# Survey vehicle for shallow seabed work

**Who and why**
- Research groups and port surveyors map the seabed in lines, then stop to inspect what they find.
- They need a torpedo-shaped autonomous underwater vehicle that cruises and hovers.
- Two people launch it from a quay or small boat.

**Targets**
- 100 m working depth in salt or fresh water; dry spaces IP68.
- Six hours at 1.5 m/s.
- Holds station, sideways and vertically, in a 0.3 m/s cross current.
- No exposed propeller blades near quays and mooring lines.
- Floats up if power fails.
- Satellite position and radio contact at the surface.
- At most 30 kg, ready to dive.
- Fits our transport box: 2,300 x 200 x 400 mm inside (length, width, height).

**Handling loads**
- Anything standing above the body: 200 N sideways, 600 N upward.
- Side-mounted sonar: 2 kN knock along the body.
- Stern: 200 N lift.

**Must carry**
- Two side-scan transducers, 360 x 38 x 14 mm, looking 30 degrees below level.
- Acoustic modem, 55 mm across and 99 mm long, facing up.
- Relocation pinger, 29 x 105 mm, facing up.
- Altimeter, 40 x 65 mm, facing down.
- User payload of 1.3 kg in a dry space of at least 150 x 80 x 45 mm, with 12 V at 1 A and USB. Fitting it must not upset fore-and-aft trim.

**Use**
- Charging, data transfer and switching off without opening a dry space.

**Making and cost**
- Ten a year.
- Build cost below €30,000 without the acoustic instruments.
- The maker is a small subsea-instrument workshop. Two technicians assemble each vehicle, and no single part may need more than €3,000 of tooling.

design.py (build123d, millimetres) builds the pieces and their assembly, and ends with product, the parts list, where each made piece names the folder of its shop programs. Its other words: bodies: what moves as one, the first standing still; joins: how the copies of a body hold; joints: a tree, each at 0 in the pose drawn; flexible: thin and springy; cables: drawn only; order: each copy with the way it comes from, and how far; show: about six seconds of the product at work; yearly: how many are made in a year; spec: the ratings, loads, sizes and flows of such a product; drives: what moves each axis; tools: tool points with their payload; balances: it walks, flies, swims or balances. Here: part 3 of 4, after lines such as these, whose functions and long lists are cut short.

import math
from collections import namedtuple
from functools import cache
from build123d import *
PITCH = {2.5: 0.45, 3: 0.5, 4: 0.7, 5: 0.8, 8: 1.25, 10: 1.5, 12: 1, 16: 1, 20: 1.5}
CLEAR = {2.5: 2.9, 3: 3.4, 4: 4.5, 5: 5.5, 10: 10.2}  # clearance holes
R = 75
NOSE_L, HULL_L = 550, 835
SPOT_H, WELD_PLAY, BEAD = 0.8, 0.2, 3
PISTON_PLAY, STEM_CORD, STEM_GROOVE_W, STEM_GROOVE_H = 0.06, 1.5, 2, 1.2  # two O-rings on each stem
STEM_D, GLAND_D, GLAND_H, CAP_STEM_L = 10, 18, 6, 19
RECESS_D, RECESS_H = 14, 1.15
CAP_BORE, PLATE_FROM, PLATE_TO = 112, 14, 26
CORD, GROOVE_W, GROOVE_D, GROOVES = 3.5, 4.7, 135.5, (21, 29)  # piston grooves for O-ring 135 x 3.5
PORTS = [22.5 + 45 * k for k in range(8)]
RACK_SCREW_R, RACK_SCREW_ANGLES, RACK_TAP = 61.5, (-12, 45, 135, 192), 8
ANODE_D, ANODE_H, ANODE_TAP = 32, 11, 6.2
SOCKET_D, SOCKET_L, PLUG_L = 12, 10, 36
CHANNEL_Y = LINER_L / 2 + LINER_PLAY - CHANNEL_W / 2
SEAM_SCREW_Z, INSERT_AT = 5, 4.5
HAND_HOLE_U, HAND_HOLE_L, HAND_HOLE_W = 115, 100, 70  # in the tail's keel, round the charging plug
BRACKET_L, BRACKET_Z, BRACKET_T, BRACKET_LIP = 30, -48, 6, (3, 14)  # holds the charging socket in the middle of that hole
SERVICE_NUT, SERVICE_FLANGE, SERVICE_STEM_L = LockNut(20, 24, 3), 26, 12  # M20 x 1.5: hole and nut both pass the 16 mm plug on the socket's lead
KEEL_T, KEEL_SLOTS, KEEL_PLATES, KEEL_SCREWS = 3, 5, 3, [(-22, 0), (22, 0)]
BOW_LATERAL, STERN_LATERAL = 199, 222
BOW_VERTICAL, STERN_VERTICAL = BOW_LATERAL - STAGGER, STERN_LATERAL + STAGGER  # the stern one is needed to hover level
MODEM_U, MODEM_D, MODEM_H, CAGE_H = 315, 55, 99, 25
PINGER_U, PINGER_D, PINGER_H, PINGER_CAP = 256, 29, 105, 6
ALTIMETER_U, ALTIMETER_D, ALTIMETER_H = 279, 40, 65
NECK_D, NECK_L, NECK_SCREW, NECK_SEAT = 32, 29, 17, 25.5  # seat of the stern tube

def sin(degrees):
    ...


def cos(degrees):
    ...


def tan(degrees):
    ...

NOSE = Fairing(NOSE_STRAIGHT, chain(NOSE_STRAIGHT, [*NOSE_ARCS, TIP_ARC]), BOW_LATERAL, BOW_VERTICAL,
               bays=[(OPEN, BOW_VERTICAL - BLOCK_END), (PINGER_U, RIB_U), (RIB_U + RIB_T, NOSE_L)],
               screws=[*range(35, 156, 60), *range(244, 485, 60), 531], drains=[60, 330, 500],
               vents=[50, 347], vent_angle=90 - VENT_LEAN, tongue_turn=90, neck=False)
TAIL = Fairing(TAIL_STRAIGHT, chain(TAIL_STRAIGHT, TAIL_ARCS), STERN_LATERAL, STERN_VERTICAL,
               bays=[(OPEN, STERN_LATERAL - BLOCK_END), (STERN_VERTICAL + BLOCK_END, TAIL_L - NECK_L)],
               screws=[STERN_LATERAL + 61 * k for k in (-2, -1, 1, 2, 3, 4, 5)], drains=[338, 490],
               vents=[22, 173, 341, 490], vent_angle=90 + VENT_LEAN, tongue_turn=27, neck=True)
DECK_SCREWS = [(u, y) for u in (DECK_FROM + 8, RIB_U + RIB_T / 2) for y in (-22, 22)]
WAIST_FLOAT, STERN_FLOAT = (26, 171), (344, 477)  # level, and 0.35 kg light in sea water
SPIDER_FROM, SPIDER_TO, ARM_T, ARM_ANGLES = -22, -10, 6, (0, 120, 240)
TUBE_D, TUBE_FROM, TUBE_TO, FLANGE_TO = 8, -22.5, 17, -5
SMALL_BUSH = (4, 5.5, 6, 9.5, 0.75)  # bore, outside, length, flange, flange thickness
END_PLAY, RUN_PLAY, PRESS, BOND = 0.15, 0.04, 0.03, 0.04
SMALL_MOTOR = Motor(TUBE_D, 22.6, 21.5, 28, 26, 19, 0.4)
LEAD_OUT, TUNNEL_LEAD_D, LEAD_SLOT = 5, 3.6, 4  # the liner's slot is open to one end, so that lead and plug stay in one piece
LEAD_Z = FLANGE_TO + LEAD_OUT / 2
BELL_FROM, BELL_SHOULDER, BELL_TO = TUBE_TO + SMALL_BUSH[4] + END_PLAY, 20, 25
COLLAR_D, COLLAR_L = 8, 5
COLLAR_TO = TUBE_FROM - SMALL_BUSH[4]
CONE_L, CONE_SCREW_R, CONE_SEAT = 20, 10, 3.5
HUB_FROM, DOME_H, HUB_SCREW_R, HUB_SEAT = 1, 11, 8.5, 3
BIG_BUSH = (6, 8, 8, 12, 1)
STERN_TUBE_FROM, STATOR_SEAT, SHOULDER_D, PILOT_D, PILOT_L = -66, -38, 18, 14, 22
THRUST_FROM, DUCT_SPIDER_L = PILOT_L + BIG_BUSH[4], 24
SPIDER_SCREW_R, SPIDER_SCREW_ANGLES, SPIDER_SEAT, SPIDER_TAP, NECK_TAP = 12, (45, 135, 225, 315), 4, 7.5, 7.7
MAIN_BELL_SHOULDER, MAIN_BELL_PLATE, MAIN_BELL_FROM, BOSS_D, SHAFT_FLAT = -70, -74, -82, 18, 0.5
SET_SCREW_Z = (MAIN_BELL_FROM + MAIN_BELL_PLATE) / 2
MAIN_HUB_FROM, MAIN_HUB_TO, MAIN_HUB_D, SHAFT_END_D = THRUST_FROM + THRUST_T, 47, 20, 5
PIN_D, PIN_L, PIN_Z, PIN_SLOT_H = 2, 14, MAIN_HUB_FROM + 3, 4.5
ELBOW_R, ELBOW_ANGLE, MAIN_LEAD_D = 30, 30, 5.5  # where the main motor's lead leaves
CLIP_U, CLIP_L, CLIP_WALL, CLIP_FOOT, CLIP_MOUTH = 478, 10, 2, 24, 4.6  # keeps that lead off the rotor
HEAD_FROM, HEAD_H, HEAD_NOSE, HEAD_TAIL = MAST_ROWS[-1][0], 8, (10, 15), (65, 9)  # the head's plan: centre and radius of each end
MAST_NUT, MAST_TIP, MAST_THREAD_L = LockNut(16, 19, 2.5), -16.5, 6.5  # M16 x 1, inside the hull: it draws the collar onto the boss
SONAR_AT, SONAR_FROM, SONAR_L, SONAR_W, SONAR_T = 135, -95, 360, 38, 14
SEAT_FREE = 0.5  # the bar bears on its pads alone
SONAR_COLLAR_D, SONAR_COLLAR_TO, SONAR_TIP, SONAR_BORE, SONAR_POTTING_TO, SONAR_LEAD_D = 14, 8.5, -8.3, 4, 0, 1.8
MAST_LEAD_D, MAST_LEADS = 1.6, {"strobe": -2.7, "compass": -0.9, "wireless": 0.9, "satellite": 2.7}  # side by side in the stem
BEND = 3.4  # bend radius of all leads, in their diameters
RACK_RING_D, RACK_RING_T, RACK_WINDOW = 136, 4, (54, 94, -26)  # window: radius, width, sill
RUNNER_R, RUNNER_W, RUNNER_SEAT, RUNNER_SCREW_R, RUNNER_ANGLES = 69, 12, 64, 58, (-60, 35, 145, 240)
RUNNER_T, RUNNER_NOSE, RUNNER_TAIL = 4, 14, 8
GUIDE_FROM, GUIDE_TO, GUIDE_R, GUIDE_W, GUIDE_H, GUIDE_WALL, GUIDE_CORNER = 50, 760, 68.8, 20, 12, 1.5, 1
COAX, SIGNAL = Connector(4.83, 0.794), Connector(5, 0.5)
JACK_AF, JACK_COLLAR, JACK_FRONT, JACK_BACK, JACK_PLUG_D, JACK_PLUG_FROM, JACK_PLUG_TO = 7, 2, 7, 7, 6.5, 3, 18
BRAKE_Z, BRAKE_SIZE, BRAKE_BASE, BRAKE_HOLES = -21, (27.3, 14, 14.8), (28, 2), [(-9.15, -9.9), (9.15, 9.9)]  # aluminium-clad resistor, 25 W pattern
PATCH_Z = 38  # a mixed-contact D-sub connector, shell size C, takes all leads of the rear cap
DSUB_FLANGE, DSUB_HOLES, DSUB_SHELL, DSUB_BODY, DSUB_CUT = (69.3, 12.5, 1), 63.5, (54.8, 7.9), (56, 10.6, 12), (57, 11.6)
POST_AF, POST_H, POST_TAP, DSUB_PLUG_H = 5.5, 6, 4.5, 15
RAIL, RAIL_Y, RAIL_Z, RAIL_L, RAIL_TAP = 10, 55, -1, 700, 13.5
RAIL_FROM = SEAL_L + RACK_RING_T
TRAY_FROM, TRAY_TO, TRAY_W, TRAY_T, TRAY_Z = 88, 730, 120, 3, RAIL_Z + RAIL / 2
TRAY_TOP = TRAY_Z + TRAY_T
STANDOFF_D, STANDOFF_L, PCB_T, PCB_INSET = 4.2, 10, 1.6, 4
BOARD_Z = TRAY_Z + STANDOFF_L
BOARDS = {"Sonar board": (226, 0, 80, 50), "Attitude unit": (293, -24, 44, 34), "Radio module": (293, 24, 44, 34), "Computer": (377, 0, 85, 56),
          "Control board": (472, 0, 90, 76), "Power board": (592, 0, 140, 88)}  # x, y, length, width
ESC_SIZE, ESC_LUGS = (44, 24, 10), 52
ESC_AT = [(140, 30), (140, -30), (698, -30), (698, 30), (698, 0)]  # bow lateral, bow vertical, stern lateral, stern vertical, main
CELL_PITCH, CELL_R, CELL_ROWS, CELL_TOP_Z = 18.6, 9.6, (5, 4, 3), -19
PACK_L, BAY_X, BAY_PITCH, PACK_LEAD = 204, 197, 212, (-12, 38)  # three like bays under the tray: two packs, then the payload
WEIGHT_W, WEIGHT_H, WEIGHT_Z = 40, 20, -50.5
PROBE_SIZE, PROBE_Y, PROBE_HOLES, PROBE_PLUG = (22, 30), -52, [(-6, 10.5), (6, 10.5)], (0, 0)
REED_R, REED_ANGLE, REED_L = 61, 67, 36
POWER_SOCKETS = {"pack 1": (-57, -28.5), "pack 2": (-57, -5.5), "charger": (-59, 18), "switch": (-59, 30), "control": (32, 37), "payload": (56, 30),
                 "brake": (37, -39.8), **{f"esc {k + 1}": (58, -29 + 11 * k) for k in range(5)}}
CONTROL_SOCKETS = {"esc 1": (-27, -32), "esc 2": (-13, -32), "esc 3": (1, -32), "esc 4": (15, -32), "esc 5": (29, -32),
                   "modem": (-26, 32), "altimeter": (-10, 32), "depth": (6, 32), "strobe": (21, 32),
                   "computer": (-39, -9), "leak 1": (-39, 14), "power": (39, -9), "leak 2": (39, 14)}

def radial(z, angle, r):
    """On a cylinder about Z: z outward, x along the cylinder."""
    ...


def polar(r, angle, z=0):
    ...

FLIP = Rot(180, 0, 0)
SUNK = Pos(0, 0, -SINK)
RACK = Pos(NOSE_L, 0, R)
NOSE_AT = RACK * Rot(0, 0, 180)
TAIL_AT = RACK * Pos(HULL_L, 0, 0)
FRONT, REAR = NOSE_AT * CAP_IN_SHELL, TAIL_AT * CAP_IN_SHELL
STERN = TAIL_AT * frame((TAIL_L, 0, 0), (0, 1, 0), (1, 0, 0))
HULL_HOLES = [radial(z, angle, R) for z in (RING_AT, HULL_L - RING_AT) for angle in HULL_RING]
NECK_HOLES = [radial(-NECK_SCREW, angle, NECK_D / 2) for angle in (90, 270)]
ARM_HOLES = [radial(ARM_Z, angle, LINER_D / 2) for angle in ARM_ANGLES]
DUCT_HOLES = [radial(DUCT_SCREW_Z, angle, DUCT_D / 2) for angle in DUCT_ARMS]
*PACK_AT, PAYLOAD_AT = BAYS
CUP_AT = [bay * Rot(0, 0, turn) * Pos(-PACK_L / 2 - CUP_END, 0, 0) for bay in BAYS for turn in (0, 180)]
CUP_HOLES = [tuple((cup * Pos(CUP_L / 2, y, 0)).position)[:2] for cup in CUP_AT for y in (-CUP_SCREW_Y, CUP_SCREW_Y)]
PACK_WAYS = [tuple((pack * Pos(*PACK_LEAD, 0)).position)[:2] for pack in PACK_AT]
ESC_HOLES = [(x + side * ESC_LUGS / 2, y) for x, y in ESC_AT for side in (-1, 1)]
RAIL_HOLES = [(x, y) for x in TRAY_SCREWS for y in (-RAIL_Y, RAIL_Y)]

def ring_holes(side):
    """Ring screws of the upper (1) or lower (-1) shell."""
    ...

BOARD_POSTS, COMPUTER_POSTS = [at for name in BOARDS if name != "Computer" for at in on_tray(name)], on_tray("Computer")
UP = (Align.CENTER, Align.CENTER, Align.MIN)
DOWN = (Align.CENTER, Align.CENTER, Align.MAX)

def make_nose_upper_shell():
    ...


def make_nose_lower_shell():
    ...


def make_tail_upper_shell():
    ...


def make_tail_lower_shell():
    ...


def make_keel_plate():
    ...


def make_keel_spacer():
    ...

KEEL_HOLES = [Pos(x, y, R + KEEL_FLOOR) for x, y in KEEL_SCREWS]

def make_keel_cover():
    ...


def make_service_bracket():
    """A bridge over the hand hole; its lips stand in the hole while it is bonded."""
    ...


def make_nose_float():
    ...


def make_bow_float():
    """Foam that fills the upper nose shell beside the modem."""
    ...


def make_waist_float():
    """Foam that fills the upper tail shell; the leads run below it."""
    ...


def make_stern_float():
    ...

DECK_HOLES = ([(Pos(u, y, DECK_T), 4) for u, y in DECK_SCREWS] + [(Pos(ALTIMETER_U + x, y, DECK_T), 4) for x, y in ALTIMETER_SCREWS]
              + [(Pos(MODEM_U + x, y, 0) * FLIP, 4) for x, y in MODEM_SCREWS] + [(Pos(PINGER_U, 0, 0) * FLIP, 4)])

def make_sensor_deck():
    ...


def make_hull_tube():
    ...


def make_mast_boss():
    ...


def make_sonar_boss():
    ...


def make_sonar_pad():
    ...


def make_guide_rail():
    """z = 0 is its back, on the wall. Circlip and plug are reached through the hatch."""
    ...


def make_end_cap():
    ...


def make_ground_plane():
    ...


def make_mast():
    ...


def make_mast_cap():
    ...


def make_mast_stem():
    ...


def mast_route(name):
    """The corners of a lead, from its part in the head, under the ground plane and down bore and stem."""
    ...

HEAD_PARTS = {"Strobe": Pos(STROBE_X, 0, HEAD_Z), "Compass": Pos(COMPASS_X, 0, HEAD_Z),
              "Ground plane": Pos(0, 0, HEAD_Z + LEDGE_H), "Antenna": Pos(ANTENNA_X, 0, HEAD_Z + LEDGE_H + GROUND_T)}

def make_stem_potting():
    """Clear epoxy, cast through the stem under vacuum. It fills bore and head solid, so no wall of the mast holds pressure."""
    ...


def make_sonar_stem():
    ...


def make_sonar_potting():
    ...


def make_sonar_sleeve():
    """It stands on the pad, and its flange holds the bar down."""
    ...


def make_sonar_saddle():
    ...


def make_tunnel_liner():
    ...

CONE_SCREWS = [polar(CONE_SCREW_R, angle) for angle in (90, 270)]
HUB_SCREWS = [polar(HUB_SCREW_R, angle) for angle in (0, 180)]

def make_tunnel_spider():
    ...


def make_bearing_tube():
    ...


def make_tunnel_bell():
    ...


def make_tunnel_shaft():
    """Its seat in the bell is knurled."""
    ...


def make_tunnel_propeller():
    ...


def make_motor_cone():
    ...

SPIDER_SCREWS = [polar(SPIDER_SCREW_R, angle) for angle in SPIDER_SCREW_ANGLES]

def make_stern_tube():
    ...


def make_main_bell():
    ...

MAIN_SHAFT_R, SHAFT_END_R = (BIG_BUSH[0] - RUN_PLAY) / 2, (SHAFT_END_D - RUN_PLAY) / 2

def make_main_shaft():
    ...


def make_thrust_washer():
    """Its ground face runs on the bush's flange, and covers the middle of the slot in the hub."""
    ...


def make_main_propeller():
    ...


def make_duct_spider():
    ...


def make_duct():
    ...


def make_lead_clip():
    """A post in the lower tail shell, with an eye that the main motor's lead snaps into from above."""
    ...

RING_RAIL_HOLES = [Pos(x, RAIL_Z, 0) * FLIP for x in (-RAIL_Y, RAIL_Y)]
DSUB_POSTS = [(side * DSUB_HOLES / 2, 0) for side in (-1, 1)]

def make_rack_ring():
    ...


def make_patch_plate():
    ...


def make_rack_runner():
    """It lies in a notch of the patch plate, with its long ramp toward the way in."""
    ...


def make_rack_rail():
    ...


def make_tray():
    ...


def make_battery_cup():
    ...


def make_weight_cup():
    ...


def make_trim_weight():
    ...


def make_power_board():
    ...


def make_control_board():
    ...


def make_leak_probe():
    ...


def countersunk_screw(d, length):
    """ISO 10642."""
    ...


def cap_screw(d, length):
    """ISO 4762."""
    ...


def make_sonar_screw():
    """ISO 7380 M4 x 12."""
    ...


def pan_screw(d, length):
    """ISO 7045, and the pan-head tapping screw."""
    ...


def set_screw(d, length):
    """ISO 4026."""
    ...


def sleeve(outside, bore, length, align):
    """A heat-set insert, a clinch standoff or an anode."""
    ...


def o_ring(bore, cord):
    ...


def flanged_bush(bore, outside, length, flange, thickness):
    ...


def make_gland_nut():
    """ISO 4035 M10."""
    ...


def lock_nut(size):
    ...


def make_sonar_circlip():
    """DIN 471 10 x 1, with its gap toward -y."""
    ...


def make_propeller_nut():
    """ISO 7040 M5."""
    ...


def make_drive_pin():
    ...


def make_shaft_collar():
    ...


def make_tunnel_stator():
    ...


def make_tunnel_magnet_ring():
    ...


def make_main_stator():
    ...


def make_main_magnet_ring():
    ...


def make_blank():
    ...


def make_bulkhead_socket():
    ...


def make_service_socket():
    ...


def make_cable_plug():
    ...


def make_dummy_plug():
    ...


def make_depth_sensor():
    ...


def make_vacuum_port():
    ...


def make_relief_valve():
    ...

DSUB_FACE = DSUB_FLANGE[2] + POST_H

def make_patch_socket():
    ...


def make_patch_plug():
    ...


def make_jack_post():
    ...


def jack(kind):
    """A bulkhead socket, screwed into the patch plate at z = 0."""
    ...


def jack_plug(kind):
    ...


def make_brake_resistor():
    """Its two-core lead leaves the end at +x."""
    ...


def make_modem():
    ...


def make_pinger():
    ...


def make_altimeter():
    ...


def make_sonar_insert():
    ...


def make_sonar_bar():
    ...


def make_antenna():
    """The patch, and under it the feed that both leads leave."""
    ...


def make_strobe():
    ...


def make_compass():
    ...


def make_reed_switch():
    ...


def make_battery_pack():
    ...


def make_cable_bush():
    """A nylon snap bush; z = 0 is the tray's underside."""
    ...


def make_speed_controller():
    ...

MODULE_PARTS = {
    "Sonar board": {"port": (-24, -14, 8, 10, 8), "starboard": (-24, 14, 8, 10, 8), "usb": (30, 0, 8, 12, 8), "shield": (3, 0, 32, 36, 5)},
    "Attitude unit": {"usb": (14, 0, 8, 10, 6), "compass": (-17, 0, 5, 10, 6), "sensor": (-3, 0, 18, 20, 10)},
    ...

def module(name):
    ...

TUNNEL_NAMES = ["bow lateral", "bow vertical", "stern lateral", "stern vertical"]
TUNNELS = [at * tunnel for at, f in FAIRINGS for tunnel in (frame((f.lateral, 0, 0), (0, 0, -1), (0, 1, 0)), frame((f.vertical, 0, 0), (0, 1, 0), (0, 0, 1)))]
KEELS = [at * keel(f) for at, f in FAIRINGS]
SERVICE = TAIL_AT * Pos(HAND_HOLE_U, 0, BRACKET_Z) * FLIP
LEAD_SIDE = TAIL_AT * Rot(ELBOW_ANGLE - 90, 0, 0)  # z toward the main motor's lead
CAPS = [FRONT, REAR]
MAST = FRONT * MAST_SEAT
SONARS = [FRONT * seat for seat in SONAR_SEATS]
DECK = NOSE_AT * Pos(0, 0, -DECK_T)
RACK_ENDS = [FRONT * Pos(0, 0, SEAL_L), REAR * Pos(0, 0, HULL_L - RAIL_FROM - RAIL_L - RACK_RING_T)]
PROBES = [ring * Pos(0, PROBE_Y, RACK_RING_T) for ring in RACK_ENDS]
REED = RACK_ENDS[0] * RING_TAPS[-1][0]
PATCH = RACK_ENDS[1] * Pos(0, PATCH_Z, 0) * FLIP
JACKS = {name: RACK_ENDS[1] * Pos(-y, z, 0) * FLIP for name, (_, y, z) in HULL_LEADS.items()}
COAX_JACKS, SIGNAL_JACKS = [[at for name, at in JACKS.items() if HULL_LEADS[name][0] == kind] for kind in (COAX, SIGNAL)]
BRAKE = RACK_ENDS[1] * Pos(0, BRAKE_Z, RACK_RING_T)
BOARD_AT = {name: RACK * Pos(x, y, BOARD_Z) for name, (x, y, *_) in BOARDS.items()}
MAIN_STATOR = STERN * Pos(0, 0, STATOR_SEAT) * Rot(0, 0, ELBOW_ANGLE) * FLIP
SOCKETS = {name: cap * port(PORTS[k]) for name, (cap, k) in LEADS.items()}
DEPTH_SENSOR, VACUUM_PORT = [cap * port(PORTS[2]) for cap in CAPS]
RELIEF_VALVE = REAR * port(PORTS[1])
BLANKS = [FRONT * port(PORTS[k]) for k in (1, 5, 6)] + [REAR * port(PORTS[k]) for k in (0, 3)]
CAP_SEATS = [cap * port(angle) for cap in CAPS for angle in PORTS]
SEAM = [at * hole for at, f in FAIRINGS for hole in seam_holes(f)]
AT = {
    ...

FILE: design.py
    "Gland O-ring": [seat * Pos(0, 0, -RECESS_H / 2) for seat in CAP_SEATS],

    "Gland nut": [seat * Pos(0, 0, PLATE_FROM - PLATE_TO) * FLIP for seat in CAP_SEATS],
    "Service nut": [SERVICE * Pos(0, 0, -BRACKET_T) * FLIP],
    "Cap O-ring": [cap * Pos(0, 0, z + GROOVE_W / 2) for cap in CAPS for z in GROOVES],
    "Anode": [cap * Pos(0, 0, PLATE_FROM) * FLIP for cap in CAPS],
    "Anode screw": [cap * Pos(0, 0, PLATE_FROM - ANODE_H) * FLIP for cap in CAPS],
    "Bulkhead socket": list(SOCKETS.values()),
    "Cable plug": list(SOCKETS.values()),
    "Blank": BLANKS,
    "Hull screw": [FRONT * hole * SUNK for hole in HULL_HOLES],
    "Ring screw": [at * hole * SUNK for at in (NOSE_AT, TAIL_AT) for side in (-1, 1) for hole in ring_holes(side)],
    "Seam screw": [hole * SUNK for hole in SEAM],
    "Seam insert": [hole * Pos(0, 0, -INSERT_AT) for hole in SEAM],
    "Keel insert": [at * Pos(*screw) for at in KEELS for screw in KEEL_SCREWS],
    "Keel spacer": [at * Pos(0, 0, k * KEEL_T) for at in KEELS for k in range(KEEL_SLOTS - KEEL_PLATES)],
    "Keel plate": [at * Pos(0, 0, k * KEEL_T) for at in KEELS for k in range(KEEL_SLOTS - KEEL_PLATES, KEEL_SLOTS)],
    "Keel cover": KEELS,
    "Keel screw": [at * hole * SUNK for at in KEELS for hole in KEEL_HOLES],
    "Deck insert": [DECK * Pos(u, y, 0) for u, y in DECK_SCREWS],
    "Deck screw": [DECK * at * SUNK for at, _ in DECK_HOLES[:len(DECK_SCREWS)]],
    "Sensor screw": [DECK * at * SUNK for at, _ in DECK_HOLES[len(DECK_SCREWS):]],
    "Tunnel bush": [at * end for at in TUNNELS for end in (Pos(0, 0, TUBE_TO), Pos(0, 0, TUBE_FROM) * FLIP)],
    "Collar screw": [at * radial(COLLAR_TO - COLLAR_L / 2, 0, (SMALL_BUSH[0] - RUN_PLAY) / 2 + 3) for at in TUNNELS],
    "Cone screw": [at * screw * Pos(0, 0, SPIDER_FROM - CONE_SEAT) * FLIP for at in TUNNELS for screw in CONE_SCREWS],
    "Hub screw": [at * screw * Pos(0, 0, BELL_TO + HUB_SEAT) for at in TUNNELS for screw in HUB_SCREWS],
    "Key screw": [at * ARM_HOLES[0] for at in TUNNELS],
    "Arm screw": [at * hole * SUNK for at in TUNNELS for hole in ARM_HOLES[1:]],
    "Main bush": [STERN * Pos(0, 0, PILOT_L), STERN * Pos(0, 0, STERN_TUBE_FROM) * FLIP],
    "Bell screw": [STERN * radial(SET_SCREW_Z, 90, SHAFT_END_R - SHAFT_FLAT + 6)],
    "Spider screw": [STERN * at * Pos(0, 0, SPIDER_SEAT) for at in SPIDER_SCREWS],
    "Duct screw": [STERN * hole * SUNK for hole in DUCT_HOLES],
    "Neck screw": [STERN * hole * Pos(0, 0, NECK_SEAT - NECK_D / 2) for hole in NECK_HOLES],
    "Rail screw": [ring * hole * SUNK for ring in RACK_ENDS for hole in RING_RAIL_HOLES],
    "Rack screw": [RACK_ENDS[0] * polar(RACK_SCREW_R, angle, RACK_RING_T) for angle in RACK_SCREW_ANGLES],
    "Rack runner": [RACK_ENDS[1] * Rot(0, 0, angle) for angle in RUNNER_ANGLES],
    "Runner screw": [RACK_ENDS[1] * polar(RUNNER_SCREW_R, angle, -RUNNER_T) * FLIP for angle in RUNNER_ANGLES],
    "Probe screw": [probe * Pos(x, y, PCB_T) for probe in PROBES for x, y in PROBE_HOLES],
    "Jack post": [PATCH * Pos(x, y, DSUB_FLANGE[2]) for x, y in DSUB_POSTS],
    "Plug screw": [PATCH * Pos(x, y, DSUB_FACE + DSUB_FLANGE[2]) for x, y in DSUB_POSTS],
    "Coax socket": COAX_JACKS,
    "Coax plug": COAX_JACKS,
    "Signal socket": SIGNAL_JACKS,
    "Signal plug": SIGNAL_JACKS,
    "Brake screw": [BRAKE * Pos(x, y, BRAKE_BASE[1]) for x, y in BRAKE_HOLES],
    "Tray screw": [RACK * Pos(x, y, TRAY_TOP) for x, y in RAIL_HOLES],
    "Cup screw": [RACK * Pos(x, y, TRAY_TOP) for x, y in CUP_HOLES],
    "Standoff": [RACK * Pos(x, y, TRAY_Z) for x, y in BOARD_POSTS],
    "Computer standoff": [RACK * Pos(x, y, TRAY_Z) for x, y in COMPUTER_POSTS],
    "Computer screw": [RACK * Pos(x, y, BOARD_Z + PCB_T) for x, y in COMPUTER_POSTS],
    "Cable bush": [RACK * Pos(x, y, TRAY_Z) for x, y in PACK_WAYS],
    "Speed controller": [RACK * Pos(x, y, TRAY_TOP) for x, y in ESC_AT],
    "Board screw": [RACK * Pos(x, y, BOARD_Z + PCB_T) for x, y in BOARD_POSTS] + [RACK * Pos(x, y, TRAY_TOP + 2) for x, y in ESC_HOLES],
}


def copies(piece, places):
    return [at * piece for at in places]


if __name__ == "__main__":
    assembly = Compound(children=[
        FRONT * make_hull_tube(),  # Hull tube-1
        MAST * make_mast_boss(),  # Mast boss-1
        *copies(make_sonar_boss(), AT["Sonar boss"]),  # Sonar boss
        *copies(make_sonar_pad(), AT["Sonar pad"]),  # Sonar pad
        *copies(make_guide_rail(), AT["Guide rail"]),  # Guide rail
        *copies(make_end_cap(), CAPS),  # End cap
        NOSE_AT * make_nose_upper_shell(),  # Nose upper shell-1
        NOSE_AT * make_nose_lower_shell(),  # Nose lower shell-1
        TAIL_AT * make_tail_upper_shell(),  # Tail upper shell-1
        TAIL_AT * make_tail_lower_shell(),  # Tail lower shell-1
        *copies(countersunk_screw(4, 16), AT["Hull screw"]),  # Hull screw
        *copies(countersunk_screw(4, 16), AT["Ring screw"]),  # Ring screw
        *copies(countersunk_screw(3, 8), AT["Seam screw"]),  # Seam screw
        *copies(sleeve(4, 3, 4, DOWN), AT["Seam insert"]),  # Seam insert
        NOSE_AT * make_nose_float(),  # Nose float-1
        NOSE_AT * make_bow_float(),  # Bow float-1
        TAIL_AT * make_waist_float(),  # Waist float-1
        LEAD_SIDE * make_stern_float(),  # Stern float-1
        *copies(sleeve(5, 4, 6, DOWN), AT["Keel insert"]),  # Keel insert
        *copies(make_keel_spacer(), AT["Keel spacer"]),  # Keel spacer
        *copies(make_keel_plate(), AT["Keel plate"]),  # Keel plate
        *copies(make_keel_cover(), AT["Keel cover"]),  # Keel cover
        *copies(countersunk_screw(4, 30), AT["Keel screw"]),  # Keel screw
        *copies(o_ring(135, CORD), AT["Cap O-ring"]),  # Cap O-ring
        *copies(o_ring(STEM_D, 1.5), AT["Gland O-ring"]),  # Gland O-ring
        *copies(make_gland_nut(), AT["Gland nut"]),  # Gland nut
        *copies(make_bulkhead_socket(), AT["Bulkhead socket"]),  # Bulkhead socket
        *copies(make_cable_plug(), AT["Cable plug"]),  # Cable plug
        TAIL_AT * Pos(HAND_HOLE_U, 0, 0) * make_service_bracket(),  # Service bracket-1
        SERVICE * make_service_socket(),  # Service socket-1
        *copies(lock_nut(SERVICE_NUT), AT["Service nut"]),  # Service nut
        SERVICE * make_dummy_plug(),  # Dummy plug-1
        *copies(make_blank(), AT["Blank"]),  # Blank
        DEPTH_SENSOR * make_depth_sensor(),  # Depth sensor-1
        VACUUM_PORT * make_vacuum_port(),  # Vacuum port-1
        RELIEF_VALVE * make_relief_valve(),  # Relief valve-1
        *copies(sleeve(ANODE_D, CLEAR[4], ANODE_H, UP), AT["Anode"]),  # Anode
        *copies(cap_screw(4, 16), AT["Anode screw"]),  # Anode screw
        MAST * make_mast(),  # Mast-1
        MAST * Pos(0, 0, HEAD_FROM + HEAD_H) * make_mast_cap(),  # Mast cap-1
        MAST * make_mast_stem(),  # Mast stem-1
        MAST * make_stem_potting(),  # Stem potting-1
        MAST * HEAD_PARTS["Ground plane"] * make_ground_plane(),  # Ground plane-1
        MAST * HEAD_PARTS["Antenna"] * make_antenna(),  # Antenna-1
        MAST * HEAD_PARTS["Strobe"] * make_strobe(),  # Strobe-1
        MAST * HEAD_PARTS["Compass"] * make_compass(),  # Compass-1
        *copies(o_ring(13.5, STEM_CORD), AT["Mast O-ring"]),  # Mast O-ring
        *copies(lock_nut(MAST_NUT), AT["Mast nut"]),  # Mast nut
        *copies(make_sonar_bar(), SONARS),  # Sonar bar
        *copies(make_sonar_insert(), SONARS),  # Sonar insert
        *copies(make_sonar_stem(), SONARS),  # Sonar stem
        *copies(make_sonar_potting(), SONARS),  # Sonar potting
        *copies(make_sonar_circlip(), AT["Sonar circlip"]),  # Sonar circlip
        *copies(make_sonar_sleeve(), AT["Sonar sleeve"]),  # Sonar sleeve
        *copies(o_ring(7.5, STEM_CORD), AT["Sonar O-ring"]),  # Sonar O-ring
        *copies(make_sonar_screw(), AT["Sonar screw"]),  # Sonar screw
        *copies(make_sonar_saddle(), SONARS),  # Sonar saddle
        DECK * make_sensor_deck(),  # Sensor deck-1
        *copies(sleeve(5, 4, 6, DOWN), AT["Deck insert"]),  # Deck insert
        *copies(countersunk_screw(4, 12), AT["Deck screw"]),  # Deck screw
        *copies(countersunk_screw(4, 16), AT["Sensor screw"]),  # Sensor screw
        NOSE_AT * Pos(MODEM_U, 0, 0) * make_modem(),  # Modem-1
        NOSE_AT * Pos(PINGER_U, 0, 0) * make_pinger(),  # Pinger-1
        DECK * Pos(ALTIMETER_U, 0, 0) * make_altimeter(),  # Altimeter-1
        *copies(make_tunnel_liner(), TUNNELS),  # Tunnel liner
        *copies(make_tunnel_spider(), TUNNELS),  # Tunnel spider
        *copies(make_bearing_tube(), TUNNELS),  # Bearing tube
        *copies(flanged_bush(*SMALL_BUSH), AT["Tunnel bush"]),  # Tunnel bush
        *copies(make_tunnel_stator(), [at * Pos(0, 0, FLANGE_TO) for at in TUNNELS]),  # Tunnel stator
        *copies(make_tunnel_magnet_ring(), [at * Pos(0, 0, BELL_SHOULDER) for at in TUNNELS]),  # Tunnel magnet ring
        *copies(make_tunnel_bell(), TUNNELS),  # Tunnel bell
        *copies(make_tunnel_shaft(), TUNNELS),  # Tunnel shaft
        *copies(make_shaft_collar(), [at * Pos(0, 0, COLLAR_TO - COLLAR_L / 2) for at in TUNNELS]),  # Shaft collar
        *copies(set_screw(2.5, 3), AT["Collar screw"]),  # Collar screw
        *copies(make_tunnel_propeller(), TUNNELS),  # Tunnel propeller
        *copies(cap_screw(2.5, 8), AT["Hub screw"]),  # Hub screw
        *copies(make_motor_cone(), TUNNELS),  # Motor cone
        *copies(cap_screw(2.5, 20), AT["Cone screw"]),  # Cone screw
        *copies(cap_screw(2.5, 10), AT["Key screw"]),  # Key screw
        *copies(countersunk_screw(2.5, 8), AT["Arm screw"]),  # Arm screw
        STERN * make_stern_tube(),  # Stern tube-1
        *copies(flanged_bush(*BIG_BUSH), AT["Main bush"]),  # Main bush
        MAIN_STATOR * make_main_stator(),  # Main stator-1
        STERN * Pos(0, 0, MAIN_BELL_SHOULDER) * FLIP * make_main_magnet_ring(),  # Main magnet ring-1
        STERN * make_main_bell(),  # Main bell-1
        *copies(set_screw(4, 6), AT["Bell screw"]),  # Bell screw
        STERN * make_main_shaft(),  # Main shaft-1
        STERN * Pos(0, 0, THRUST_FROM) * make_thrust_washer(),  # Thrust washer-1
        STERN * radial(PIN_Z, 90, -PIN_L / 2) * make_drive_pin(),  # Drive pin-1
        STERN * make_main_propeller(),  # Main propeller-1
        STERN * Pos(0, 0, MAIN_HUB_TO) * make_propeller_nut(),  # Propeller nut-1
        STERN * make_duct_spider(),  # Duct spider-1
        *copies(cap_screw(3, 10), AT["Spider screw"]),  # Spider screw
        STERN * make_duct(),  # Duct-1
        *copies(countersunk_screw(2.5, 10), AT["Duct screw"]),  # Duct screw
        *copies(cap_screw(4, 16), AT["Neck screw"]),  # Neck screw
        TAIL_AT * make_lead_clip(),  # Lead clip-1
        RACK_ENDS[0] * make_rack_ring(),  # Rack ring-1
        RACK_ENDS[1] * make_patch_plate(),  # Patch plate-1
        *copies(make_rack_runner(), AT["Rack runner"]),  # Rack runner
        *copies(pan_screw(3, 8), AT["Runner screw"]),  # Runner screw
        PATCH * make_patch_socket(),  # Cap socket-1
        PATCH * make_patch_plug(),  # Cap plug-1
        *copies(jack(COAX), AT["Coax socket"]),  # Coax socket
        *copies(jack_plug(COAX), AT["Coax plug"]),  # Coax plug
        *copies(jack(SIGNAL), AT["Signal socket"]),  # Signal socket
        *copies(jack_plug(SIGNAL), AT["Signal plug"]),  # Signal plug
        BRAKE * make_brake_resistor(),  # Brake resistor-1
        *copies(pan_screw(3, 6), AT["Brake screw"]),  # Brake screw
        *copies(make_jack_post(), AT["Jack post"]),  # Jack post
        *copies(pan_screw(3, 5), AT["Plug screw"]),  # Plug screw
        *copies(make_rack_rail(), [RACK * Pos(RAIL_FROM, y, RAIL_Z) for y in (-RAIL_Y, RAIL_Y)]),  # Rack rail
        *copies(countersunk_screw(4, 16), AT["Rail screw"]),  # Rail screw
        *copies(cap_screw(4, 10), AT["Rack screw"]),  # Rack screw
        RACK * Pos(0, 0, TRAY_Z) * make_tray(),  # Tray-1
        *copies(pan_screw(3, 10), AT["Tray screw"]),  # Tray screw
        *copies(make_cable_bush(), AT["Cable bush"]),  # Cable bush
        *copies(make_battery_pack(), [RACK * at for at in PACK_AT]),  # Battery pack
        *copies(make_battery_cup(), [RACK * at for at in CUP_AT[:-2]]),  # Battery cup
        *copies(make_weight_cup(), [RACK * at for at in CUP_AT[-2:]]),  # Weight cup
        *copies(pan_screw(2.9, 9.5), AT["Cup screw"]),  # Cup screw
        RACK * PAYLOAD_AT * Pos(0, 0, WEIGHT_Z) * make_trim_weight(),  # Trim weight-1
        *copies(make_leak_probe(), PROBES),  # Leak probe
        *copies(pan_screw(3, 6), AT["Probe screw"]),  # Probe screw
        REED * make_reed_switch(),  # Reed switch-1
        *copies(sleeve(STANDOFF_D, 3, STANDOFF_L, UP), AT["Standoff"]),  # Standoff
        *copies(sleeve(STANDOFF_D, 2.5, STANDOFF_L, UP), AT["Computer standoff"]),  # Computer standoff
        BOARD_AT["Power board"] * make_power_board(),  # Power board-1
        BOARD_AT["Control board"] * make_control_board(),  # Control board-1
        BOARD_AT["Computer"] * module("Computer"),  # Computer-1
        BOARD_AT["Sonar board"] * module("Sonar board"),  # Sonar board-1
        BOARD_AT["Attitude unit"] * module("Attitude unit"),  # Attitude unit-1
        BOARD_AT["Radio module"] * module("Radio module"),  # Radio module-1
        *copies(make_speed_controller(), AT["Speed controller"]),  # Speed controller
        *copies(pan_screw(3, 6), AT["Board screw"]),  # Board screw
        *copies(pan_screw(2.5, 6), AT["Computer screw"]),  # Computer screw
    ])


# ================================================================ cables
def cable(d, at, *corners, finish="black rubber"):
    """A cable along straight runs between corners (in the frame at), with round bends."""
    points = [(at * Pos(*corner)).position for corner in corners]
    ways = [(b - a).normalized() for a, b in zip(points, points[1:])]
    through = [(points[0], ways[0])]
    for corner, come, go in zip(points[1:], ways, ways[1:]):
        half = come.get_angle(go) / 2
        if half > 1:
            run = BEND * d * sin(half) / cos(half)
            middle = corner + (go - come).normalized() * BEND * d * (1 / cos(half) - 1)
            through += [(corner - come * run, come), (middle, (come + go).normalized()), (corner + go * run, go)]
    through.append((points[-1], ways[-1]))
    return {"d": d, "finish": finish, "through": [["hull", numbers(p), numbers(way)] for p, way in through]}


def numbers(vector):
    return [round(v, 3) for v in vector]


def seen_from(at, place, x=0, y=0, z=0):
    """A point of place, in the frame at."""
    return tuple((at.inverse() * place * Pos(x, y, z)).position)


def to_plug(at, name, y, z, u):
    """The last corners of a wet lead: from its lane at u to its plug."""
    tail = seen_from(at, SOCKETS[name], z=PLUG_L)
    return (u, y, z), (tail[0] + 12, *tail[1:]), tail


LANE_Z, INNER, OUTER = -38, CHANNEL_Y - 4, CHANNEL_Y + 4  # up to two leads lie side by side in each lower channel


def lateral_lead(at, f, tunnel, name):
    start = seen_from(at, tunnel, x=SMALL_MOTOR.ring_d / 2, z=LEAD_Z)
    return cable(TUNNEL_LEAD_D, at, start, (*start[:2], -47), (f.lateral, -OUTER, LANE_Z), *to_plug(at, name, -OUTER, LANE_Z, 78))


ELBOW = seen_from(TAIL_AT, MAIN_STATOR, x=ELBOW_R, z=LEAD_OUT)
wet_leads = [
    lateral_lead(NOSE_AT, NOSE, TUNNELS[0], "bow lateral"),
    cable(TUNNEL_LEAD_D, NOSE_AT, (BOW_VERTICAL, SMALL_MOTOR.ring_d / 2, LEAD_Z), (BOW_VERTICAL, OUTER, LEAD_Z), *to_plug(NOSE_AT, "bow vertical", OUTER, LEAD_Z, 78)),
    cable(4.5, NOSE_AT, (MODEM_U, 0, 0), (MODEM_U, 0, LANE_Z), (MODEM_U, INNER, LANE_Z), *to_plug(NOSE_AT, "modem", INNER, LANE_Z, 78)),
    cable(4, NOSE_AT, (ALTIMETER_U, -ALTIMETER_D / 2, LANE_Z), (ALTIMETER_U, -INNER, LANE_Z), *to_plug(NOSE_AT, "altimeter", -INNER, LANE_Z, 70)),
    lateral_lead(TAIL_AT, TAIL, TUNNELS[2], "stern lateral"),
    cable(TUNNEL_LEAD_D, TAIL_AT, (STERN_VERTICAL, SMALL_MOTOR.ring_d / 2, LEAD_Z), (STERN_VERTICAL, OUTER, LEAD_Z), (STERN_LATERAL + 24, OUTER, LANE_Z),
          *to_plug(TAIL_AT, "stern vertical", OUTER, LANE_Z, 78)),
    cable(MAIN_LEAD_D, TAIL_AT, ELBOW, (CLIP_U - 10, *ELBOW[1:]), (STERN_FLOAT[0] - 7, INNER, INNER * tan(ELBOW_ANGLE)), (STERN_VERTICAL + 8, INNER, LANE_Z),
          *to_plug(TAIL_AT, "main", INNER, LANE_Z, 78)),
    cable(5, TAIL_AT, seen_from(TAIL_AT, SERVICE, z=-SERVICE_STEM_L), (HAND_HOLE_U, 0, -9), *to_plug(TAIL_AT, "charger", 0, -9, 78)),
]


def socket(board, name):
    """Where a lead meets a board: the foot of a socket on the maker's boards, the top of one on a bought board."""
    if board in MODULE_PARTS:
        x, y, _, _, height = MODULE_PARTS[board][name]
    else:
        (x, y), height = (POWER_SOCKETS if board == "Power board" else CONTROL_SOCKETS)[name], 0
    return seen_from(RACK, BOARD_AT[board], x, y, PCB_T + height)


def rise(point, z):
    return [point, (*point[:2], z)]


def loom(d, start, end, z, lane=None, finish="black rubber"):
    """A dry lead over the boards at height z: start is its first corners, lane the y of a long run, end the socket that it drops into."""
    way = math.copysign(28, end[0] - start[-1][0])
    run = [] if lane is None else [(start[-1][0] + way, lane, z), (end[0] - way, lane, z)]
    return cable(d, RACK, *start, *run, (*end[:2], z), end, finish=finish)


def from_stem(seat, z, y):
    """First corners of a lead from a fitting of the front cap up to the loom."""
    x, y0, z0 = seen_from(RACK, seat, z=-CAP_STEM_L)
    return [(x, y0, z0), (x + 24, y0, z0), (x + 66, y, z)]


def from_esc(k, along, across, z):
    """First corners of a lead that rises from a speed controller; along counts toward the hull's middle."""
    x, y = ESC_AT[k]
    return rise((x + math.copysign(1, HULL_L / 2 - x) * along, y + across, TRAY_TOP + ESC_SIZE[2]), z)


CONTACTS = {"stern lateral": -23, "charger": -11, "main": 0, "ethernet": 11, "stern vertical": 23}  # y on the D-sub connector
PATCH_X = RAIL_FROM + RAIL_L + RACK_RING_T
SOCKET_BACK, PLUG_BACK = PATCH_X - DSUB_BODY[2], PATCH_X + DSUB_PLUG_H


def contact(name, x):
    return x, CONTACTS[name], PATCH_Z


def bow_motor_lead(k):
    x, y, z = seen_from(RACK, SOCKETS[TUNNEL_NAMES[k]], z=-CAP_STEM_L)
    return cable(3.6, RACK, *from_esc(k, -14, 0, 32), (x + 50, y, 32), (x + 20, y, z), (x, y, z), finish=BLUE)


def stern_motor_lead(k, name, d):
    end = contact(name, SOCKET_BACK)
    return cable(d, RACK, *from_esc(k, -14, end[1] - ESC_AT[k][1], end[2]), end, finish=BLUE)


def service_loop(d, socket_, name, radius, angles, finish):
    """From the rear cap to its patch plug, coiled so that the cap can be drawn 120 mm before it is unplugged."""
    stem, x = seen_from(RACK, SOCKETS[socket_], z=-CAP_STEM_L), PLUG_BACK + 20
    coil = [(x, radius * cos(angle), radius * sin(angle)) for angle in angles]
    return cable(d, RACK, stem, (x, *stem[1:]), *coil, contact(name, x), contact(name, PLUG_BACK), finish=finish)


def at_jack(name, z):
    return seen_from(RACK, JACKS[name], z=z)


def sonar_lead(k, name):
    """From the bar through its stem, aft inside the guide rail, and back into its plug."""
    low, middle, turn = SONAR_TIP - 6.3, GUIDE_R - GUIDE_H / 2 - R + SPOT_H, JACK_PLUG_TO + 8
    corners = ((0, SONAR_COLLAR_TO + SEAT_FREE), (0, low), (20, low), (50, middle), (PATCH_X + turn - SONAR_AT, middle))
    return cable(SONAR_LEAD_D, RACK, *[seen_from(RACK, SONARS[k], x, 0, z) for x, z in corners], at_jack(name, turn), at_jack(name, JACK_PLUG_TO))


def mast_lead(name):
    """Down the mast and aft through the patch plate's notch, with a loop that lets its plug hang out of the rear mouth."""
    corners = [seen_from(RACK, MAST, *corner) for corner in mast_route(name)]
    _, y0, radius = corners[-1]
    turn = JACK_PLUG_TO + 11 - 1.5 * abs(y0)
    x, y, _ = at_jack(name, turn)
    side = math.copysign(radius, y)
    loop = [(x, side * cos(angle), radius * sin(angle)) for angle in (60, 30, 0)] + [(x, (side + y) / 2, -14), (x, y, 0)]
    return cable(MAST_LEAD_D, RACK, *corners, (x, y0, radius), *loop, at_jack(name, turn), at_jack(name, JACK_PLUG_TO))

def from_jack(name, y, z):
    """First corners of a lead from the patch plate: up behind the tray, and over to its lane."""
    x, y0, _ = bend = at_jack(name, -JACK_BACK - 7)
    return [at_jack(name, -JACK_BACK), bend, *([(x, y0, PATCH_Z + 6)] if y != y0 else []), (x - abs(y - y0), y, z)]


def brake_lead():
    x, y, z = start = seen_from(RACK, BRAKE, BRAKE_SIZE[0] / 2, 0, BRAKE_SIZE[2] / 2)
    return loom(3, [start, *rise((x, y - 12, z), 24), (x - 22, -44, 28), (x - 62, -44, 38)], socket("Power board", "brake"), 38, None, RED)


def from_probe(k, z):
    x, y, z0 = seen_from(RACK, PROBES[k], *PROBE_PLUG, PCB_T)
    if k == 0:
        return [(x, y, z0), *rise((x + 14, y, z0), z)]
    return [(x, y, z0), (x - 14, y, z0), (TRAY_TO + 3, 32, -42), *rise((TRAY_TO + 3, 46, -16), z)]


def pack_lead(k, z):
    return [(*PACK_WAYS[k], CELL_TOP_Z + CELL_R), (*PACK_WAYS[k], z)]


RED, GREY, BLUE = "red plastic", "grey plastic", "blue plastic"
REED_END = seen_from(RACK, REED, z=REED_L)
dry_leads = [
    *[bow_motor_lead(k) for k in range(2)],
    stern_motor_lead(2, "stern lateral", 3.6), service_loop(3.6, "stern lateral", "stern lateral", 52, range(250, 440, 45), BLUE),
    stern_motor_lead(3, "stern vertical", 3.6), service_loop(3.6, "stern vertical", "stern vertical", 47, range(240, 100, -45), BLUE),
    stern_motor_lead(4, "main", 4.5), service_loop(4.5, "main", "main", 36, range(280, 140, -45), BLUE),
    service_loop(3, "charger", "charger", 58, range(295, 430, 40), RED), service_loop(3, "charger", "ethernet", 62, range(290, 400, 35), GREY),
    loom(3, [contact("charger", SOCKET_BACK), contact("charger", SOCKET_BACK - 20), (SOCKET_BACK - 40, -11, 54)], socket("Power board", "charger"), 54, None, RED),
    loom(3, [contact("ethernet", SOCKET_BACK), contact("ethernet", SOCKET_BACK - 20), (SOCKET_BACK - 40, 11, 54)], socket("Computer", "ethernet"), 54, 22, GREY),
    *[loom(4, from_esc(k, 12, 5, z), socket("Power board", f"esc {k + 1}"), z, lane, RED) for k, (z, lane) in enumerate([(48, 28), (48, -30), (42, None), (46, None), (50, None)])],
    *[loom(2, from_esc(k, 12, -5, z), socket("Control board", f"esc {k + 1}"), z, lane, GREY) for k, (z, lane) in enumerate([(42, -12), (36, -46), (34, -50), (56, -16), (53, -22)])],
    *[loom(6, pack_lead(k, z), socket("Power board", f"pack {k + 1}"), z, PACK_LEAD[1], RED) for k, z in enumerate((50, 42))],
    loom(2.5, [REED_END, (REED_END[0] + 14, *REED_END[1:]), (REED_END[0] + 44, 14, 56)], socket("Power board", "switch"), 56, 14, RED),
    loom(4, rise(socket("Power board", "control"), 38), socket("Control board", "power"), 38),
    loom(4, rise(socket("Control board", "computer"), 40), socket("Computer", "control"), 40),
    loom(3, from_stem(SOCKETS["modem"], 40, -40), socket("Control board", "modem"), 40, -40, GREY),
    loom(3, from_stem(SOCKETS["altimeter"], 36, 44), socket("Control board", "altimeter"), 36, 46, GREY),
    loom(2.5, from_stem(DEPTH_SENSOR, 52, -8), socket("Control board", "depth"), 52, -8, GREY),
    loom(2, from_probe(0, 46), socket("Control board", "leak 1"), 46, 4, GREY),
    loom(2, from_probe(1, 44), socket("Control board", "leak 2"), 44, 40, GREY),
    sonar_lead(0, "port"), sonar_lead(1, "starboard"),
    *[loom(SONAR_LEAD_D, from_jack(name, lane, 57), socket("Sonar board", name), 57, lane) for name, lane in (("port", -27), ("starboard", 27))],
    brake_lead(),
    loom(3, rise(socket("Sonar board", "usb"), 40), socket("Computer", "sonar"), 40),
    loom(3, rise(socket("Attitude unit", "usb"), 38), socket("Computer", "attitude"), 38),
    loom(3, rise(socket("Radio module", "usb"), 38), socket("Computer", "radio"), 38),
    *[mast_lead(name) for name in MAST_LEADS],
    *[loom(MAST_LEAD_D, from_jack(name, lane, z), socket(board, name), z, lane) for board, name, lane, z in
      (("Radio module", "satellite", 21, 57), ("Radio module", "wireless", 17, 61), ("Control board", "strobe", -21, 59), ("Attitude unit", "compass", -17, 61))],
]


# ================================================================ order of assembly
def put(names, way, travel):
    return {"put": [names] if isinstance(names, str) else list(names), "from": numbers(way), "travel": travel}


def axis(at, sign=1):
    return Plane(at).z_dir * sign


def named(piece, numbers_):
    return [f"{piece}-{k + 1}" for k in numbers_]


def fit(piece, numbers_=None, travel=30, sign=1):
    """Steps that bring copies in along their own axes; those that come the same way go in together."""
    ways = {}
    for k in range(len(AT[piece])) if numbers_ is None else numbers_:
        ways.setdefault(tuple(numbers(axis(AT[piece][k], sign))), []).append(f"{piece}-{k + 1}")
    return [put(names, way, travel) for way, names in ways.items()]


AFT, FORE, ABOVE, BELOW = (1, 0, 0), (-1, 0, 0), (0, 0, 1), (0, 0, -1)


def tunnel_steps(k):
    n, out, back, pair = k + 1, axis(TUNNELS[k]), axis(TUNNELS[k], -1), (2 * k, 2 * k + 1)
    return {"group": f"{TUNNEL_NAMES[k]} thruster", "steps": [
        {"put": [f"Bearing tube-{n}"]}, put(f"Tunnel spider-{n}", back, 30), put(f"Tunnel stator-{n}", out, 40), *fit("Tunnel bush", pair),
        {"group": f"{TUNNEL_NAMES[k]} rotor", "steps": [{"put": [f"Tunnel bell-{n}"]}, put(f"Tunnel shaft-{n}", back, 20), put(f"Tunnel magnet ring-{n}", back, 60)]},
        put(f"@{TUNNEL_NAMES[k]} rotor", out, 70), put(f"Shaft collar-{n}", back, 20), *fit("Collar screw", [k], 10),
        put(f"Motor cone-{n}", back, 30), *fit("Cone screw", pair, 45), put(f"Tunnel propeller-{n}", out, 40), *fit("Hub screw", pair),
        put(f"Tunnel liner-{n}", back, 110), *fit("Key screw", [k]), *fit("Arm screw", pair)]}


def cap_steps(k, fittings):
    seats = range(k * len(PORTS), (k + 1) * len(PORTS))
    return [{"put": [f"End cap-{k + 1}"]}, *fit("Cap O-ring", [2 * k], 30), *fit("Cap O-ring", [2 * k + 1], 20), *fit("Gland O-ring", seats, 50),
            put(fittings, axis(CAPS[k], -1), 60), *fit("Gland nut", seats), *fit("Anode", [k], 50), *fit("Anode screw", [k], 50)]


def probe_steps(k):
    return [put(f"Leak probe-{k + 1}", axis(RACK_ENDS[k]), 20), *fit("Probe screw", (2 * k, 2 * k + 1), 15)]


def bay_steps(k, load, cups):
    return [{"group": f"bay {k + 1}", "steps": [{"put": [load]}, *[put(cup, -Plane(at).x_dir, 30) for cup, at in zip(cups, CUP_AT[2 * k:])]]}, put(f"@bay {k + 1}", BELOW, 30)]


def keel_steps(k):
    def stack(piece, count):
        return [put(name, BELOW, 40) for name in named(piece, range(k * count, (k + 1) * count))]

    return [*stack("Keel spacer", KEEL_SLOTS - KEEL_PLATES), *stack("Keel plate", KEEL_PLATES), *stack("Keel cover", 1), *fit("Keel screw", (2 * k, 2 * k + 1), 40)]


def sonar_steps(k):
    """The stem is potted on the bar's lead beforehand. The plug goes in through the boss, and a cord draws it along the guide rail."""
    n, out = k + 1, axis(SONARS[k])
    return [put(f"Sonar saddle-{n}", out, 30),
            {"group": f"sonar {n}", "steps": [{"put": [f"Sonar stem-{n}"]}, {"put": [f"Sonar potting-{n}"], "in_place": "poured"},
                                              *fit("Sonar O-ring", [2 * k], 15, -1), *fit("Sonar O-ring", [2 * k + 1], 15, -1)]},
            put(f"@sonar {n}", out, 30), # The bar comes with its insert moulded in
            {"group": f"sonar bar {n}", "steps": [{"put": [f"Sonar bar-{n}"]}, put(f"Sonar insert-{n}", axis(SONARS[k], -1), 15)]},
            put(f"@sonar bar {n}", out, 30), *fit("Sonar circlip", [k], 15, -1)]


NOSE_SEAM, TAIL_SEAM = range(2 * len(NOSE.screws)), range(2 * len(NOSE.screws), len(SEAM))
order = [
    {"put": ["Hull tube-1"]}, put("Mast boss-1", ABOVE, 30), *fit("Sonar boss"), *fit("Sonar pad"),
    # The hull's mouths are bored now, and it is coated
    put(named("Guide rail", range(len(SONARS))), FORE, 780),
    # The stem is bonded in up to its collar
    {"group": "mast", "steps": [{"put": ["Mast-1"]}, put("Mast stem-1", BELOW, 70), *[put(f"{name}-1", ABOVE, 20) for name in HEAD_PARTS], put("Mast cap-1", ABOVE, 20),
                                {"put": ["Stem potting-1"], "in_place": "poured"}, *fit("Mast O-ring", [0], 20, -1), *fit("Mast O-ring", [1], 15, -1)]},
    put("@mast", ABOVE, 30), *fit("Mast nut", travel=15),
    *sonar_steps(0), *sonar_steps(1), *fit("Sonar sleeve"), *fit("Sonar screw"),
    {"group": "front cap and rack", "steps": [
        *cap_steps(0, [*named("Bulkhead socket", range(4)), *named("Blank", range(3)), "Depth sensor-1"]),
        {"group": "rack", "steps": [
            {"put": ["Tray-1"]}, *fit("Standoff", sign=-1), *fit("Computer standoff", sign=-1), *fit("Cable bush", travel=10),
            put(named("Rack rail", range(2)), BELOW, 20), *fit("Tray screw"),
            {"group": "ring", "steps": [{"put": ["Rack ring-1"]}, *probe_steps(0), put("Reed switch-1", AFT, 20)]}, put("@ring", FORE, 20),
            {"group": "patch", "steps": [{"put": ["Patch plate-1"]}, *probe_steps(1), put("Cap socket-1", AFT, 20), *fit("Jack post", travel=15),
                                         *fit("Coax socket", travel=15), *fit("Signal socket", travel=15), put("Brake resistor-1", FORE, 20), *fit("Brake screw"),
                                         put(named("Rack runner", range(len(RUNNER_ANGLES))), AFT, 20), *fit("Runner screw")]}, put("@patch", AFT, 20),
            *fit("Rail screw"),
            *bay_steps(0, "Battery pack-1", named("Battery cup", (0, 1))), *bay_steps(1, "Battery pack-2", named("Battery cup", (2, 3))),
            *bay_steps(2, "Trim weight-1", named("Weight cup", (0, 1))), *fit("Cup screw"),
            *fit("Speed controller"), put([f"{name}-1" for name in BOARDS], ABOVE, 30), *fit("Board screw"), *fit("Computer screw")]},
        put("@rack", AFT, 30), *fit("Rack screw", travel=15)]},
    put("@front cap and rack", FORE, 800),
    {"group": "rear cap", "steps": cap_steps(1, [*named("Bulkhead socket", range(4, 8)), *named("Blank", range(3, 5)), "Vacuum port-1", "Relief valve-1"])},
    *fit("Coax plug", travel=10), *fit("Signal plug", travel=10), put("Cap plug-1", AFT, 90), *fit("Plug screw", travel=90),
    put("@rear cap", AFT, 60),
    *fit("Hull screw"),
    {"group": "lower nose", "steps": [
        {"put": ["Nose lower shell-1"]}, *fit("Seam insert", NOSE_SEAM, 10), *fit("Deck insert"), *fit("Keel insert", (0, 1), 40),
        {"group": "sensors", "steps": [{"put": ["Sensor deck-1"]}, put(["Modem-1", "Pinger-1"], ABOVE, 20), *fit("Sensor screw", range(2, 7)),
                                       put("Altimeter-1", BELOW, 20), *fit("Sensor screw", range(2), 110)]},
        put("@sensors", ABOVE, 90), *fit("Deck screw"), put("Nose float-1", ABOVE, 90),
        # No plug passes under a liner: the sensors' leads are laid in the open channels first, and the lateral thruster covers them last
        tunnel_steps(1), put("@bow vertical thruster", ABOVE, 80), tunnel_steps(0), put("@bow lateral thruster", ABOVE, 60)]},
    put("@lower nose", BELOW, 200), *fit("Ring screw", range(5)), *fit("Cable plug", range(4)),
    {"group": "upper nose", "steps": [{"put": ["Nose upper shell-1"]}, put("Bow float-1", BELOW, 80)]},
    put("@upper nose", ABOVE, 120), *fit("Seam screw", NOSE_SEAM, 15), *fit("Ring screw", range(5, 10)),
    {"group": "lower tail", "steps": [
        {"put": ["Tail lower shell-1"]}, *fit("Seam insert", TAIL_SEAM, 10), *fit("Keel insert", (2, 3), 40), put("Lead clip-1", ABOVE, 70), put("Stern float-1", ABOVE, 90),
        {"group": "service socket", "steps": [{"put": ["Service bracket-1"]}, put("Service socket-1", BELOW, 40), *fit("Service nut")]},
        put("@service socket", ABOVE, 90),
        {"group": "main thruster", "steps": [
            {"put": ["Stern tube-1"]}, put("Main stator-1", FORE, 40), *fit("Main bush"), put("Duct spider-1", AFT, 40), *fit("Spider screw", travel=40),
            {"group": "main rotor", "steps": [{"put": ["Main bell-1"]}, put("Main magnet ring-1", AFT, 20), put("Main shaft-1", AFT, 60), *fit("Bell screw")]},
            put("@main rotor", FORE, 140), put("Thrust washer-1", AFT, 40), put("Drive pin-1", Vector(0, 0, 1), 9), put("Main propeller-1", AFT, 40), put("Propeller nut-1", AFT, 20),
            put("Duct-1", AFT, 50), *fit("Duct screw")]},
        put("@main thruster", ABOVE, 80), *fit("Neck screw", [1]),
        # The main motor's lead lies lowest in its channel; the vertical thruster's lead crosses it, and the lateral thruster covers both
        tunnel_steps(3), put("@stern vertical thruster", ABOVE, 80), tunnel_steps(2), put("@stern lateral thruster", ABOVE, 60)]},
    put("@lower tail", BELOW, 150), *fit("Ring screw", range(10, 15)), *fit("Cable plug", range(4, 8)),
    {"group": "upper tail", "steps": [{"put": ["Tail upper shell-1"]}, put("Waist float-1", BELOW, 80)]},
    put("@upper tail", ABOVE, 100), *fit("Seam screw", TAIL_SEAM, 15), *fit("Ring screw", range(15, 20)), *fit("Neck screw", [0]),
    put("Dummy plug-1", BELOW, 30), *keel_steps(0), *keel_steps(1),
]


# ================================================================ product
def made(folder, material, finish, **more):
    return {"folder": folder, "material": material, "finish": finish, **more}


def unit(name, material, finish, grams, *threads):
    return {"bought": name, "material": material, "finish": finish, "grams": grams, **({"threads": list(threads)} if threads else {})}


def stainless(name):
    return {"bought": name, "material": "stainless steel 316", "finish": "stainless steel"}


def locked(name):
    return stainless(f"{name} with locking patch")


def thread(male, d, start, end, pitch=None):
    return {"male": male, "d": d, "pitch": pitch or PITCH[d], "from": list(start), "to": list(end)}


def thin_nut(size, material, finish, grams):
    return unit(f"hex lock nut M{size.d}x{PITCH[size.d]}, {size.af} across flats, {size.h} high", material, finish, grams, thread(False, size.d, (0, 0, 0), (0, 0, size.h)))


def jack_unit(name, kind, grams):
    return unit(name, "brass", "nickel", grams, thread(True, kind.d, (0, 0, 0), (0, 0, -JACK_BACK), kind.pitch), thread(True, kind.d, (0, 0, JACK_COLLAR), (0, 0, JACK_FRONT), kind.pitch))


def plug_unit(name, kind, grams):
    return unit(name, "brass", "nickel", grams, thread(False, kind.d, (0, 0, JACK_PLUG_FROM), (0, 0, JACK_FRONT), kind.pitch))


def forming_screw(head, length, plain, grams):
    return unit(f"{head} thread-forming screw for plastics 2.5 x {length}, A4", "stainless steel 316", "stainless steel", grams,
                {"male": True, "d": 2.5, "pitch": -1.12, "from": [0, 0, -plain], "to": [0, 0, -length]})


YELLOW, BLACK = "#f7cf17 paint", "#1b1b1d plastic"
ALUMINIUM, STEEL, ACETAL = "aluminium 6061-T6", "stainless steel 316", "acetal (POM)"
GLAND_THREAD = thread(True, STEM_D, (0, 0, -3), (0, 0, -CAP_STEM_L))
SLEEVE_THREAD = thread(False, SOCKET_D, (0, 0, GLAND_H + 2), (0, 0, GLAND_H + SOCKET_L))
SMALL_KIT = "flooded frameless brushless motor 2216, 300 KV, 24 V 7 A, potted"
BIG_KIT = "flooded frameless brushless motor 3520, 200 KV, 24 V 14 A, potted"
BUSH = "PEEK with solid lubricant"  # does not swell in water, and bears 1.5 m/s
SONAR_KIT = "side-scan sonar transducer 450 kHz, 360 mm, with a coaxial lead and a glass-epoxy insert moulded into its front pocket"
ROTORS = {f"{name} rotor": [f"{piece}-{k + 1}" for piece in ("Tunnel bell", "Tunnel magnet ring", "Tunnel shaft", "Tunnel propeller", "Shaft collar", "Collar screw")]
          + named("Hub screw", (2 * k, 2 * k + 1)) for k, name in enumerate(TUNNEL_NAMES)}
ROTORS["main rotor"] = ["Main bell-1", "Main magnet ring-1", "Bell screw-1", "Main shaft-1", "Thrust washer-1", "Drive pin-1", "Main propeller-1", "Propeller nut-1"]

product = {
    "name": "U_Tracker IV autonomous underwater vehicle",
    "yearly": 10,
    "pieces": {
        "Hull tube": made("hull_tube", ALUMINIUM, YELLOW),
        "Mast boss": made("mast_boss", ALUMINIUM, YELLOW),
        "Sonar boss": made("sonar_boss", ALUMINIUM, YELLOW),
        "Sonar pad": made("sonar_pad", ALUMINIUM, YELLOW),
        "End cap": made("end_cap", ALUMINIUM, "dark grey anodised aluminium"),
        "Nose upper shell": made("nose_upper_shell", "ABS", YELLOW),
        "Nose lower shell": made("nose_lower_shell", "ABS", YELLOW),
        "Tail upper shell": made("tail_upper_shell", "ABS", YELLOW),
        "Tail lower shell": made("tail_lower_shell", "ABS", YELLOW),
        # closed-cell buoyancy foam of 200 kg/m3
        "Nose float": made("nose_float", "foam", "#d9d4bd plastic"),
        "Bow float": made("bow_float", "foam", "#d9d4bd plastic"),
        "Waist float": made("waist_float", "foam", "#d9d4bd plastic"),
        "Stern float": made("stern_float", "foam", "#d9d4bd plastic"),
        "Keel plate": made("keel_plate", STEEL, "stainless steel"),
        "Keel spacer": made("keel_spacer", ACETAL, BLACK),
        "Keel cover": made("keel_cover", "PA12", YELLOW),
        "Service bracket": made("service_bracket", "PA12", BLACK),
        "Mast": made("mast", "PA12", "#d9302a paint"),
        "Mast cap": made("mast_cap", "resin", "#f3f0e6 plastic"),
        "Mast stem": made("mast_stem", STEEL, "stainless steel"),
        "Ground plane": made("ground_plane", "brass C260", "brass"),
        "Sonar stem": made("sonar_stem", STEEL, "stainless steel"),
        "Sonar sleeve": made("sonar_sleeve", STEEL, "stainless steel"),
        "Guide rail": made("guide_rail", "ABS", "#e8e6e0 plastic"),
        "Sonar saddle": made("sonar_saddle", "PA12", YELLOW),
        "Sensor deck": made("sensor_deck", ACETAL, BLACK),
        "Tunnel liner": made("tunnel_liner", ACETAL, "#3a3a38 plastic"),
        "Tunnel spider": made("tunnel_spider", "PA12", BLACK),
        "Bearing tube": made("bearing_tube", STEEL, "stainless steel"),  # no anode reaches the thrusters, so they hold no aluminium
        "Tunnel bell": made("tunnel_bell", STEEL, "stainless steel"),
        "Tunnel shaft": made("tunnel_shaft", STEEL, "stainless steel"),
        "Tunnel propeller": made("tunnel_propeller", "PA12", BLACK),
        "Motor cone": made("motor_cone", "PA12", BLACK),
        "Stern tube": made("stern_tube", STEEL, "stainless steel"),
        "Main bell": made("main_bell", STEEL, "stainless steel"),
        "Main shaft": made("main_shaft", STEEL, "stainless steel"),
        "Thrust washer": made("thrust_washer", STEEL, "stainless steel"),
        "Main propeller": made("main_propeller", "phosphor bronze", "bronze"),
        "Duct spider": made("duct_spider", "PA12", BLACK),
        "Duct": made("duct", "PA12", BLACK),
        "Lead clip": made("lead_clip", "PA12", BLACK),
        "Rack ring": made("rack_ring", "aluminium 5052-H32", "aluminium"),
        "Patch plate": made("patch_plate", "aluminium 5052-H32", "aluminium"),
        "Rack runner": made("rack_runner", "PA12", "#e8e6e0 plastic"),
        "Rack rail": made("rack_rail", ALUMINIUM, "aluminium"),
        "Tray": made("tray", "aluminium 5052-H32", "aluminium"),
        "Battery cup": made("battery_cup", "PA12", "#e8e6e0 plastic"),
        "Weight cup": made("weight_cup", "PA12", "#e8e6e0 plastic"),
        "Trim weight": made("trim_weight", STEEL, "stainless steel"),
        "Power board": made("power_board", "FR4", "green"),
        "Control board": made("control_board", "FR4", "green"),
        "Leak probe": made("leak_probe", "FR4", "green"),
        "Hull screw": stainless("ISO10642 M4x16"),
        "Ring screw": stainless("ISO10642 M4x16"),
        "Rail screw": locked("ISO10642 M4x16"),
        "Deck screw": stainless("ISO10642 M4x12"),
        "Sensor screw": stainless("ISO10642 M4x16"),
        "Keel screw": stainless("ISO10642 M4x30"),
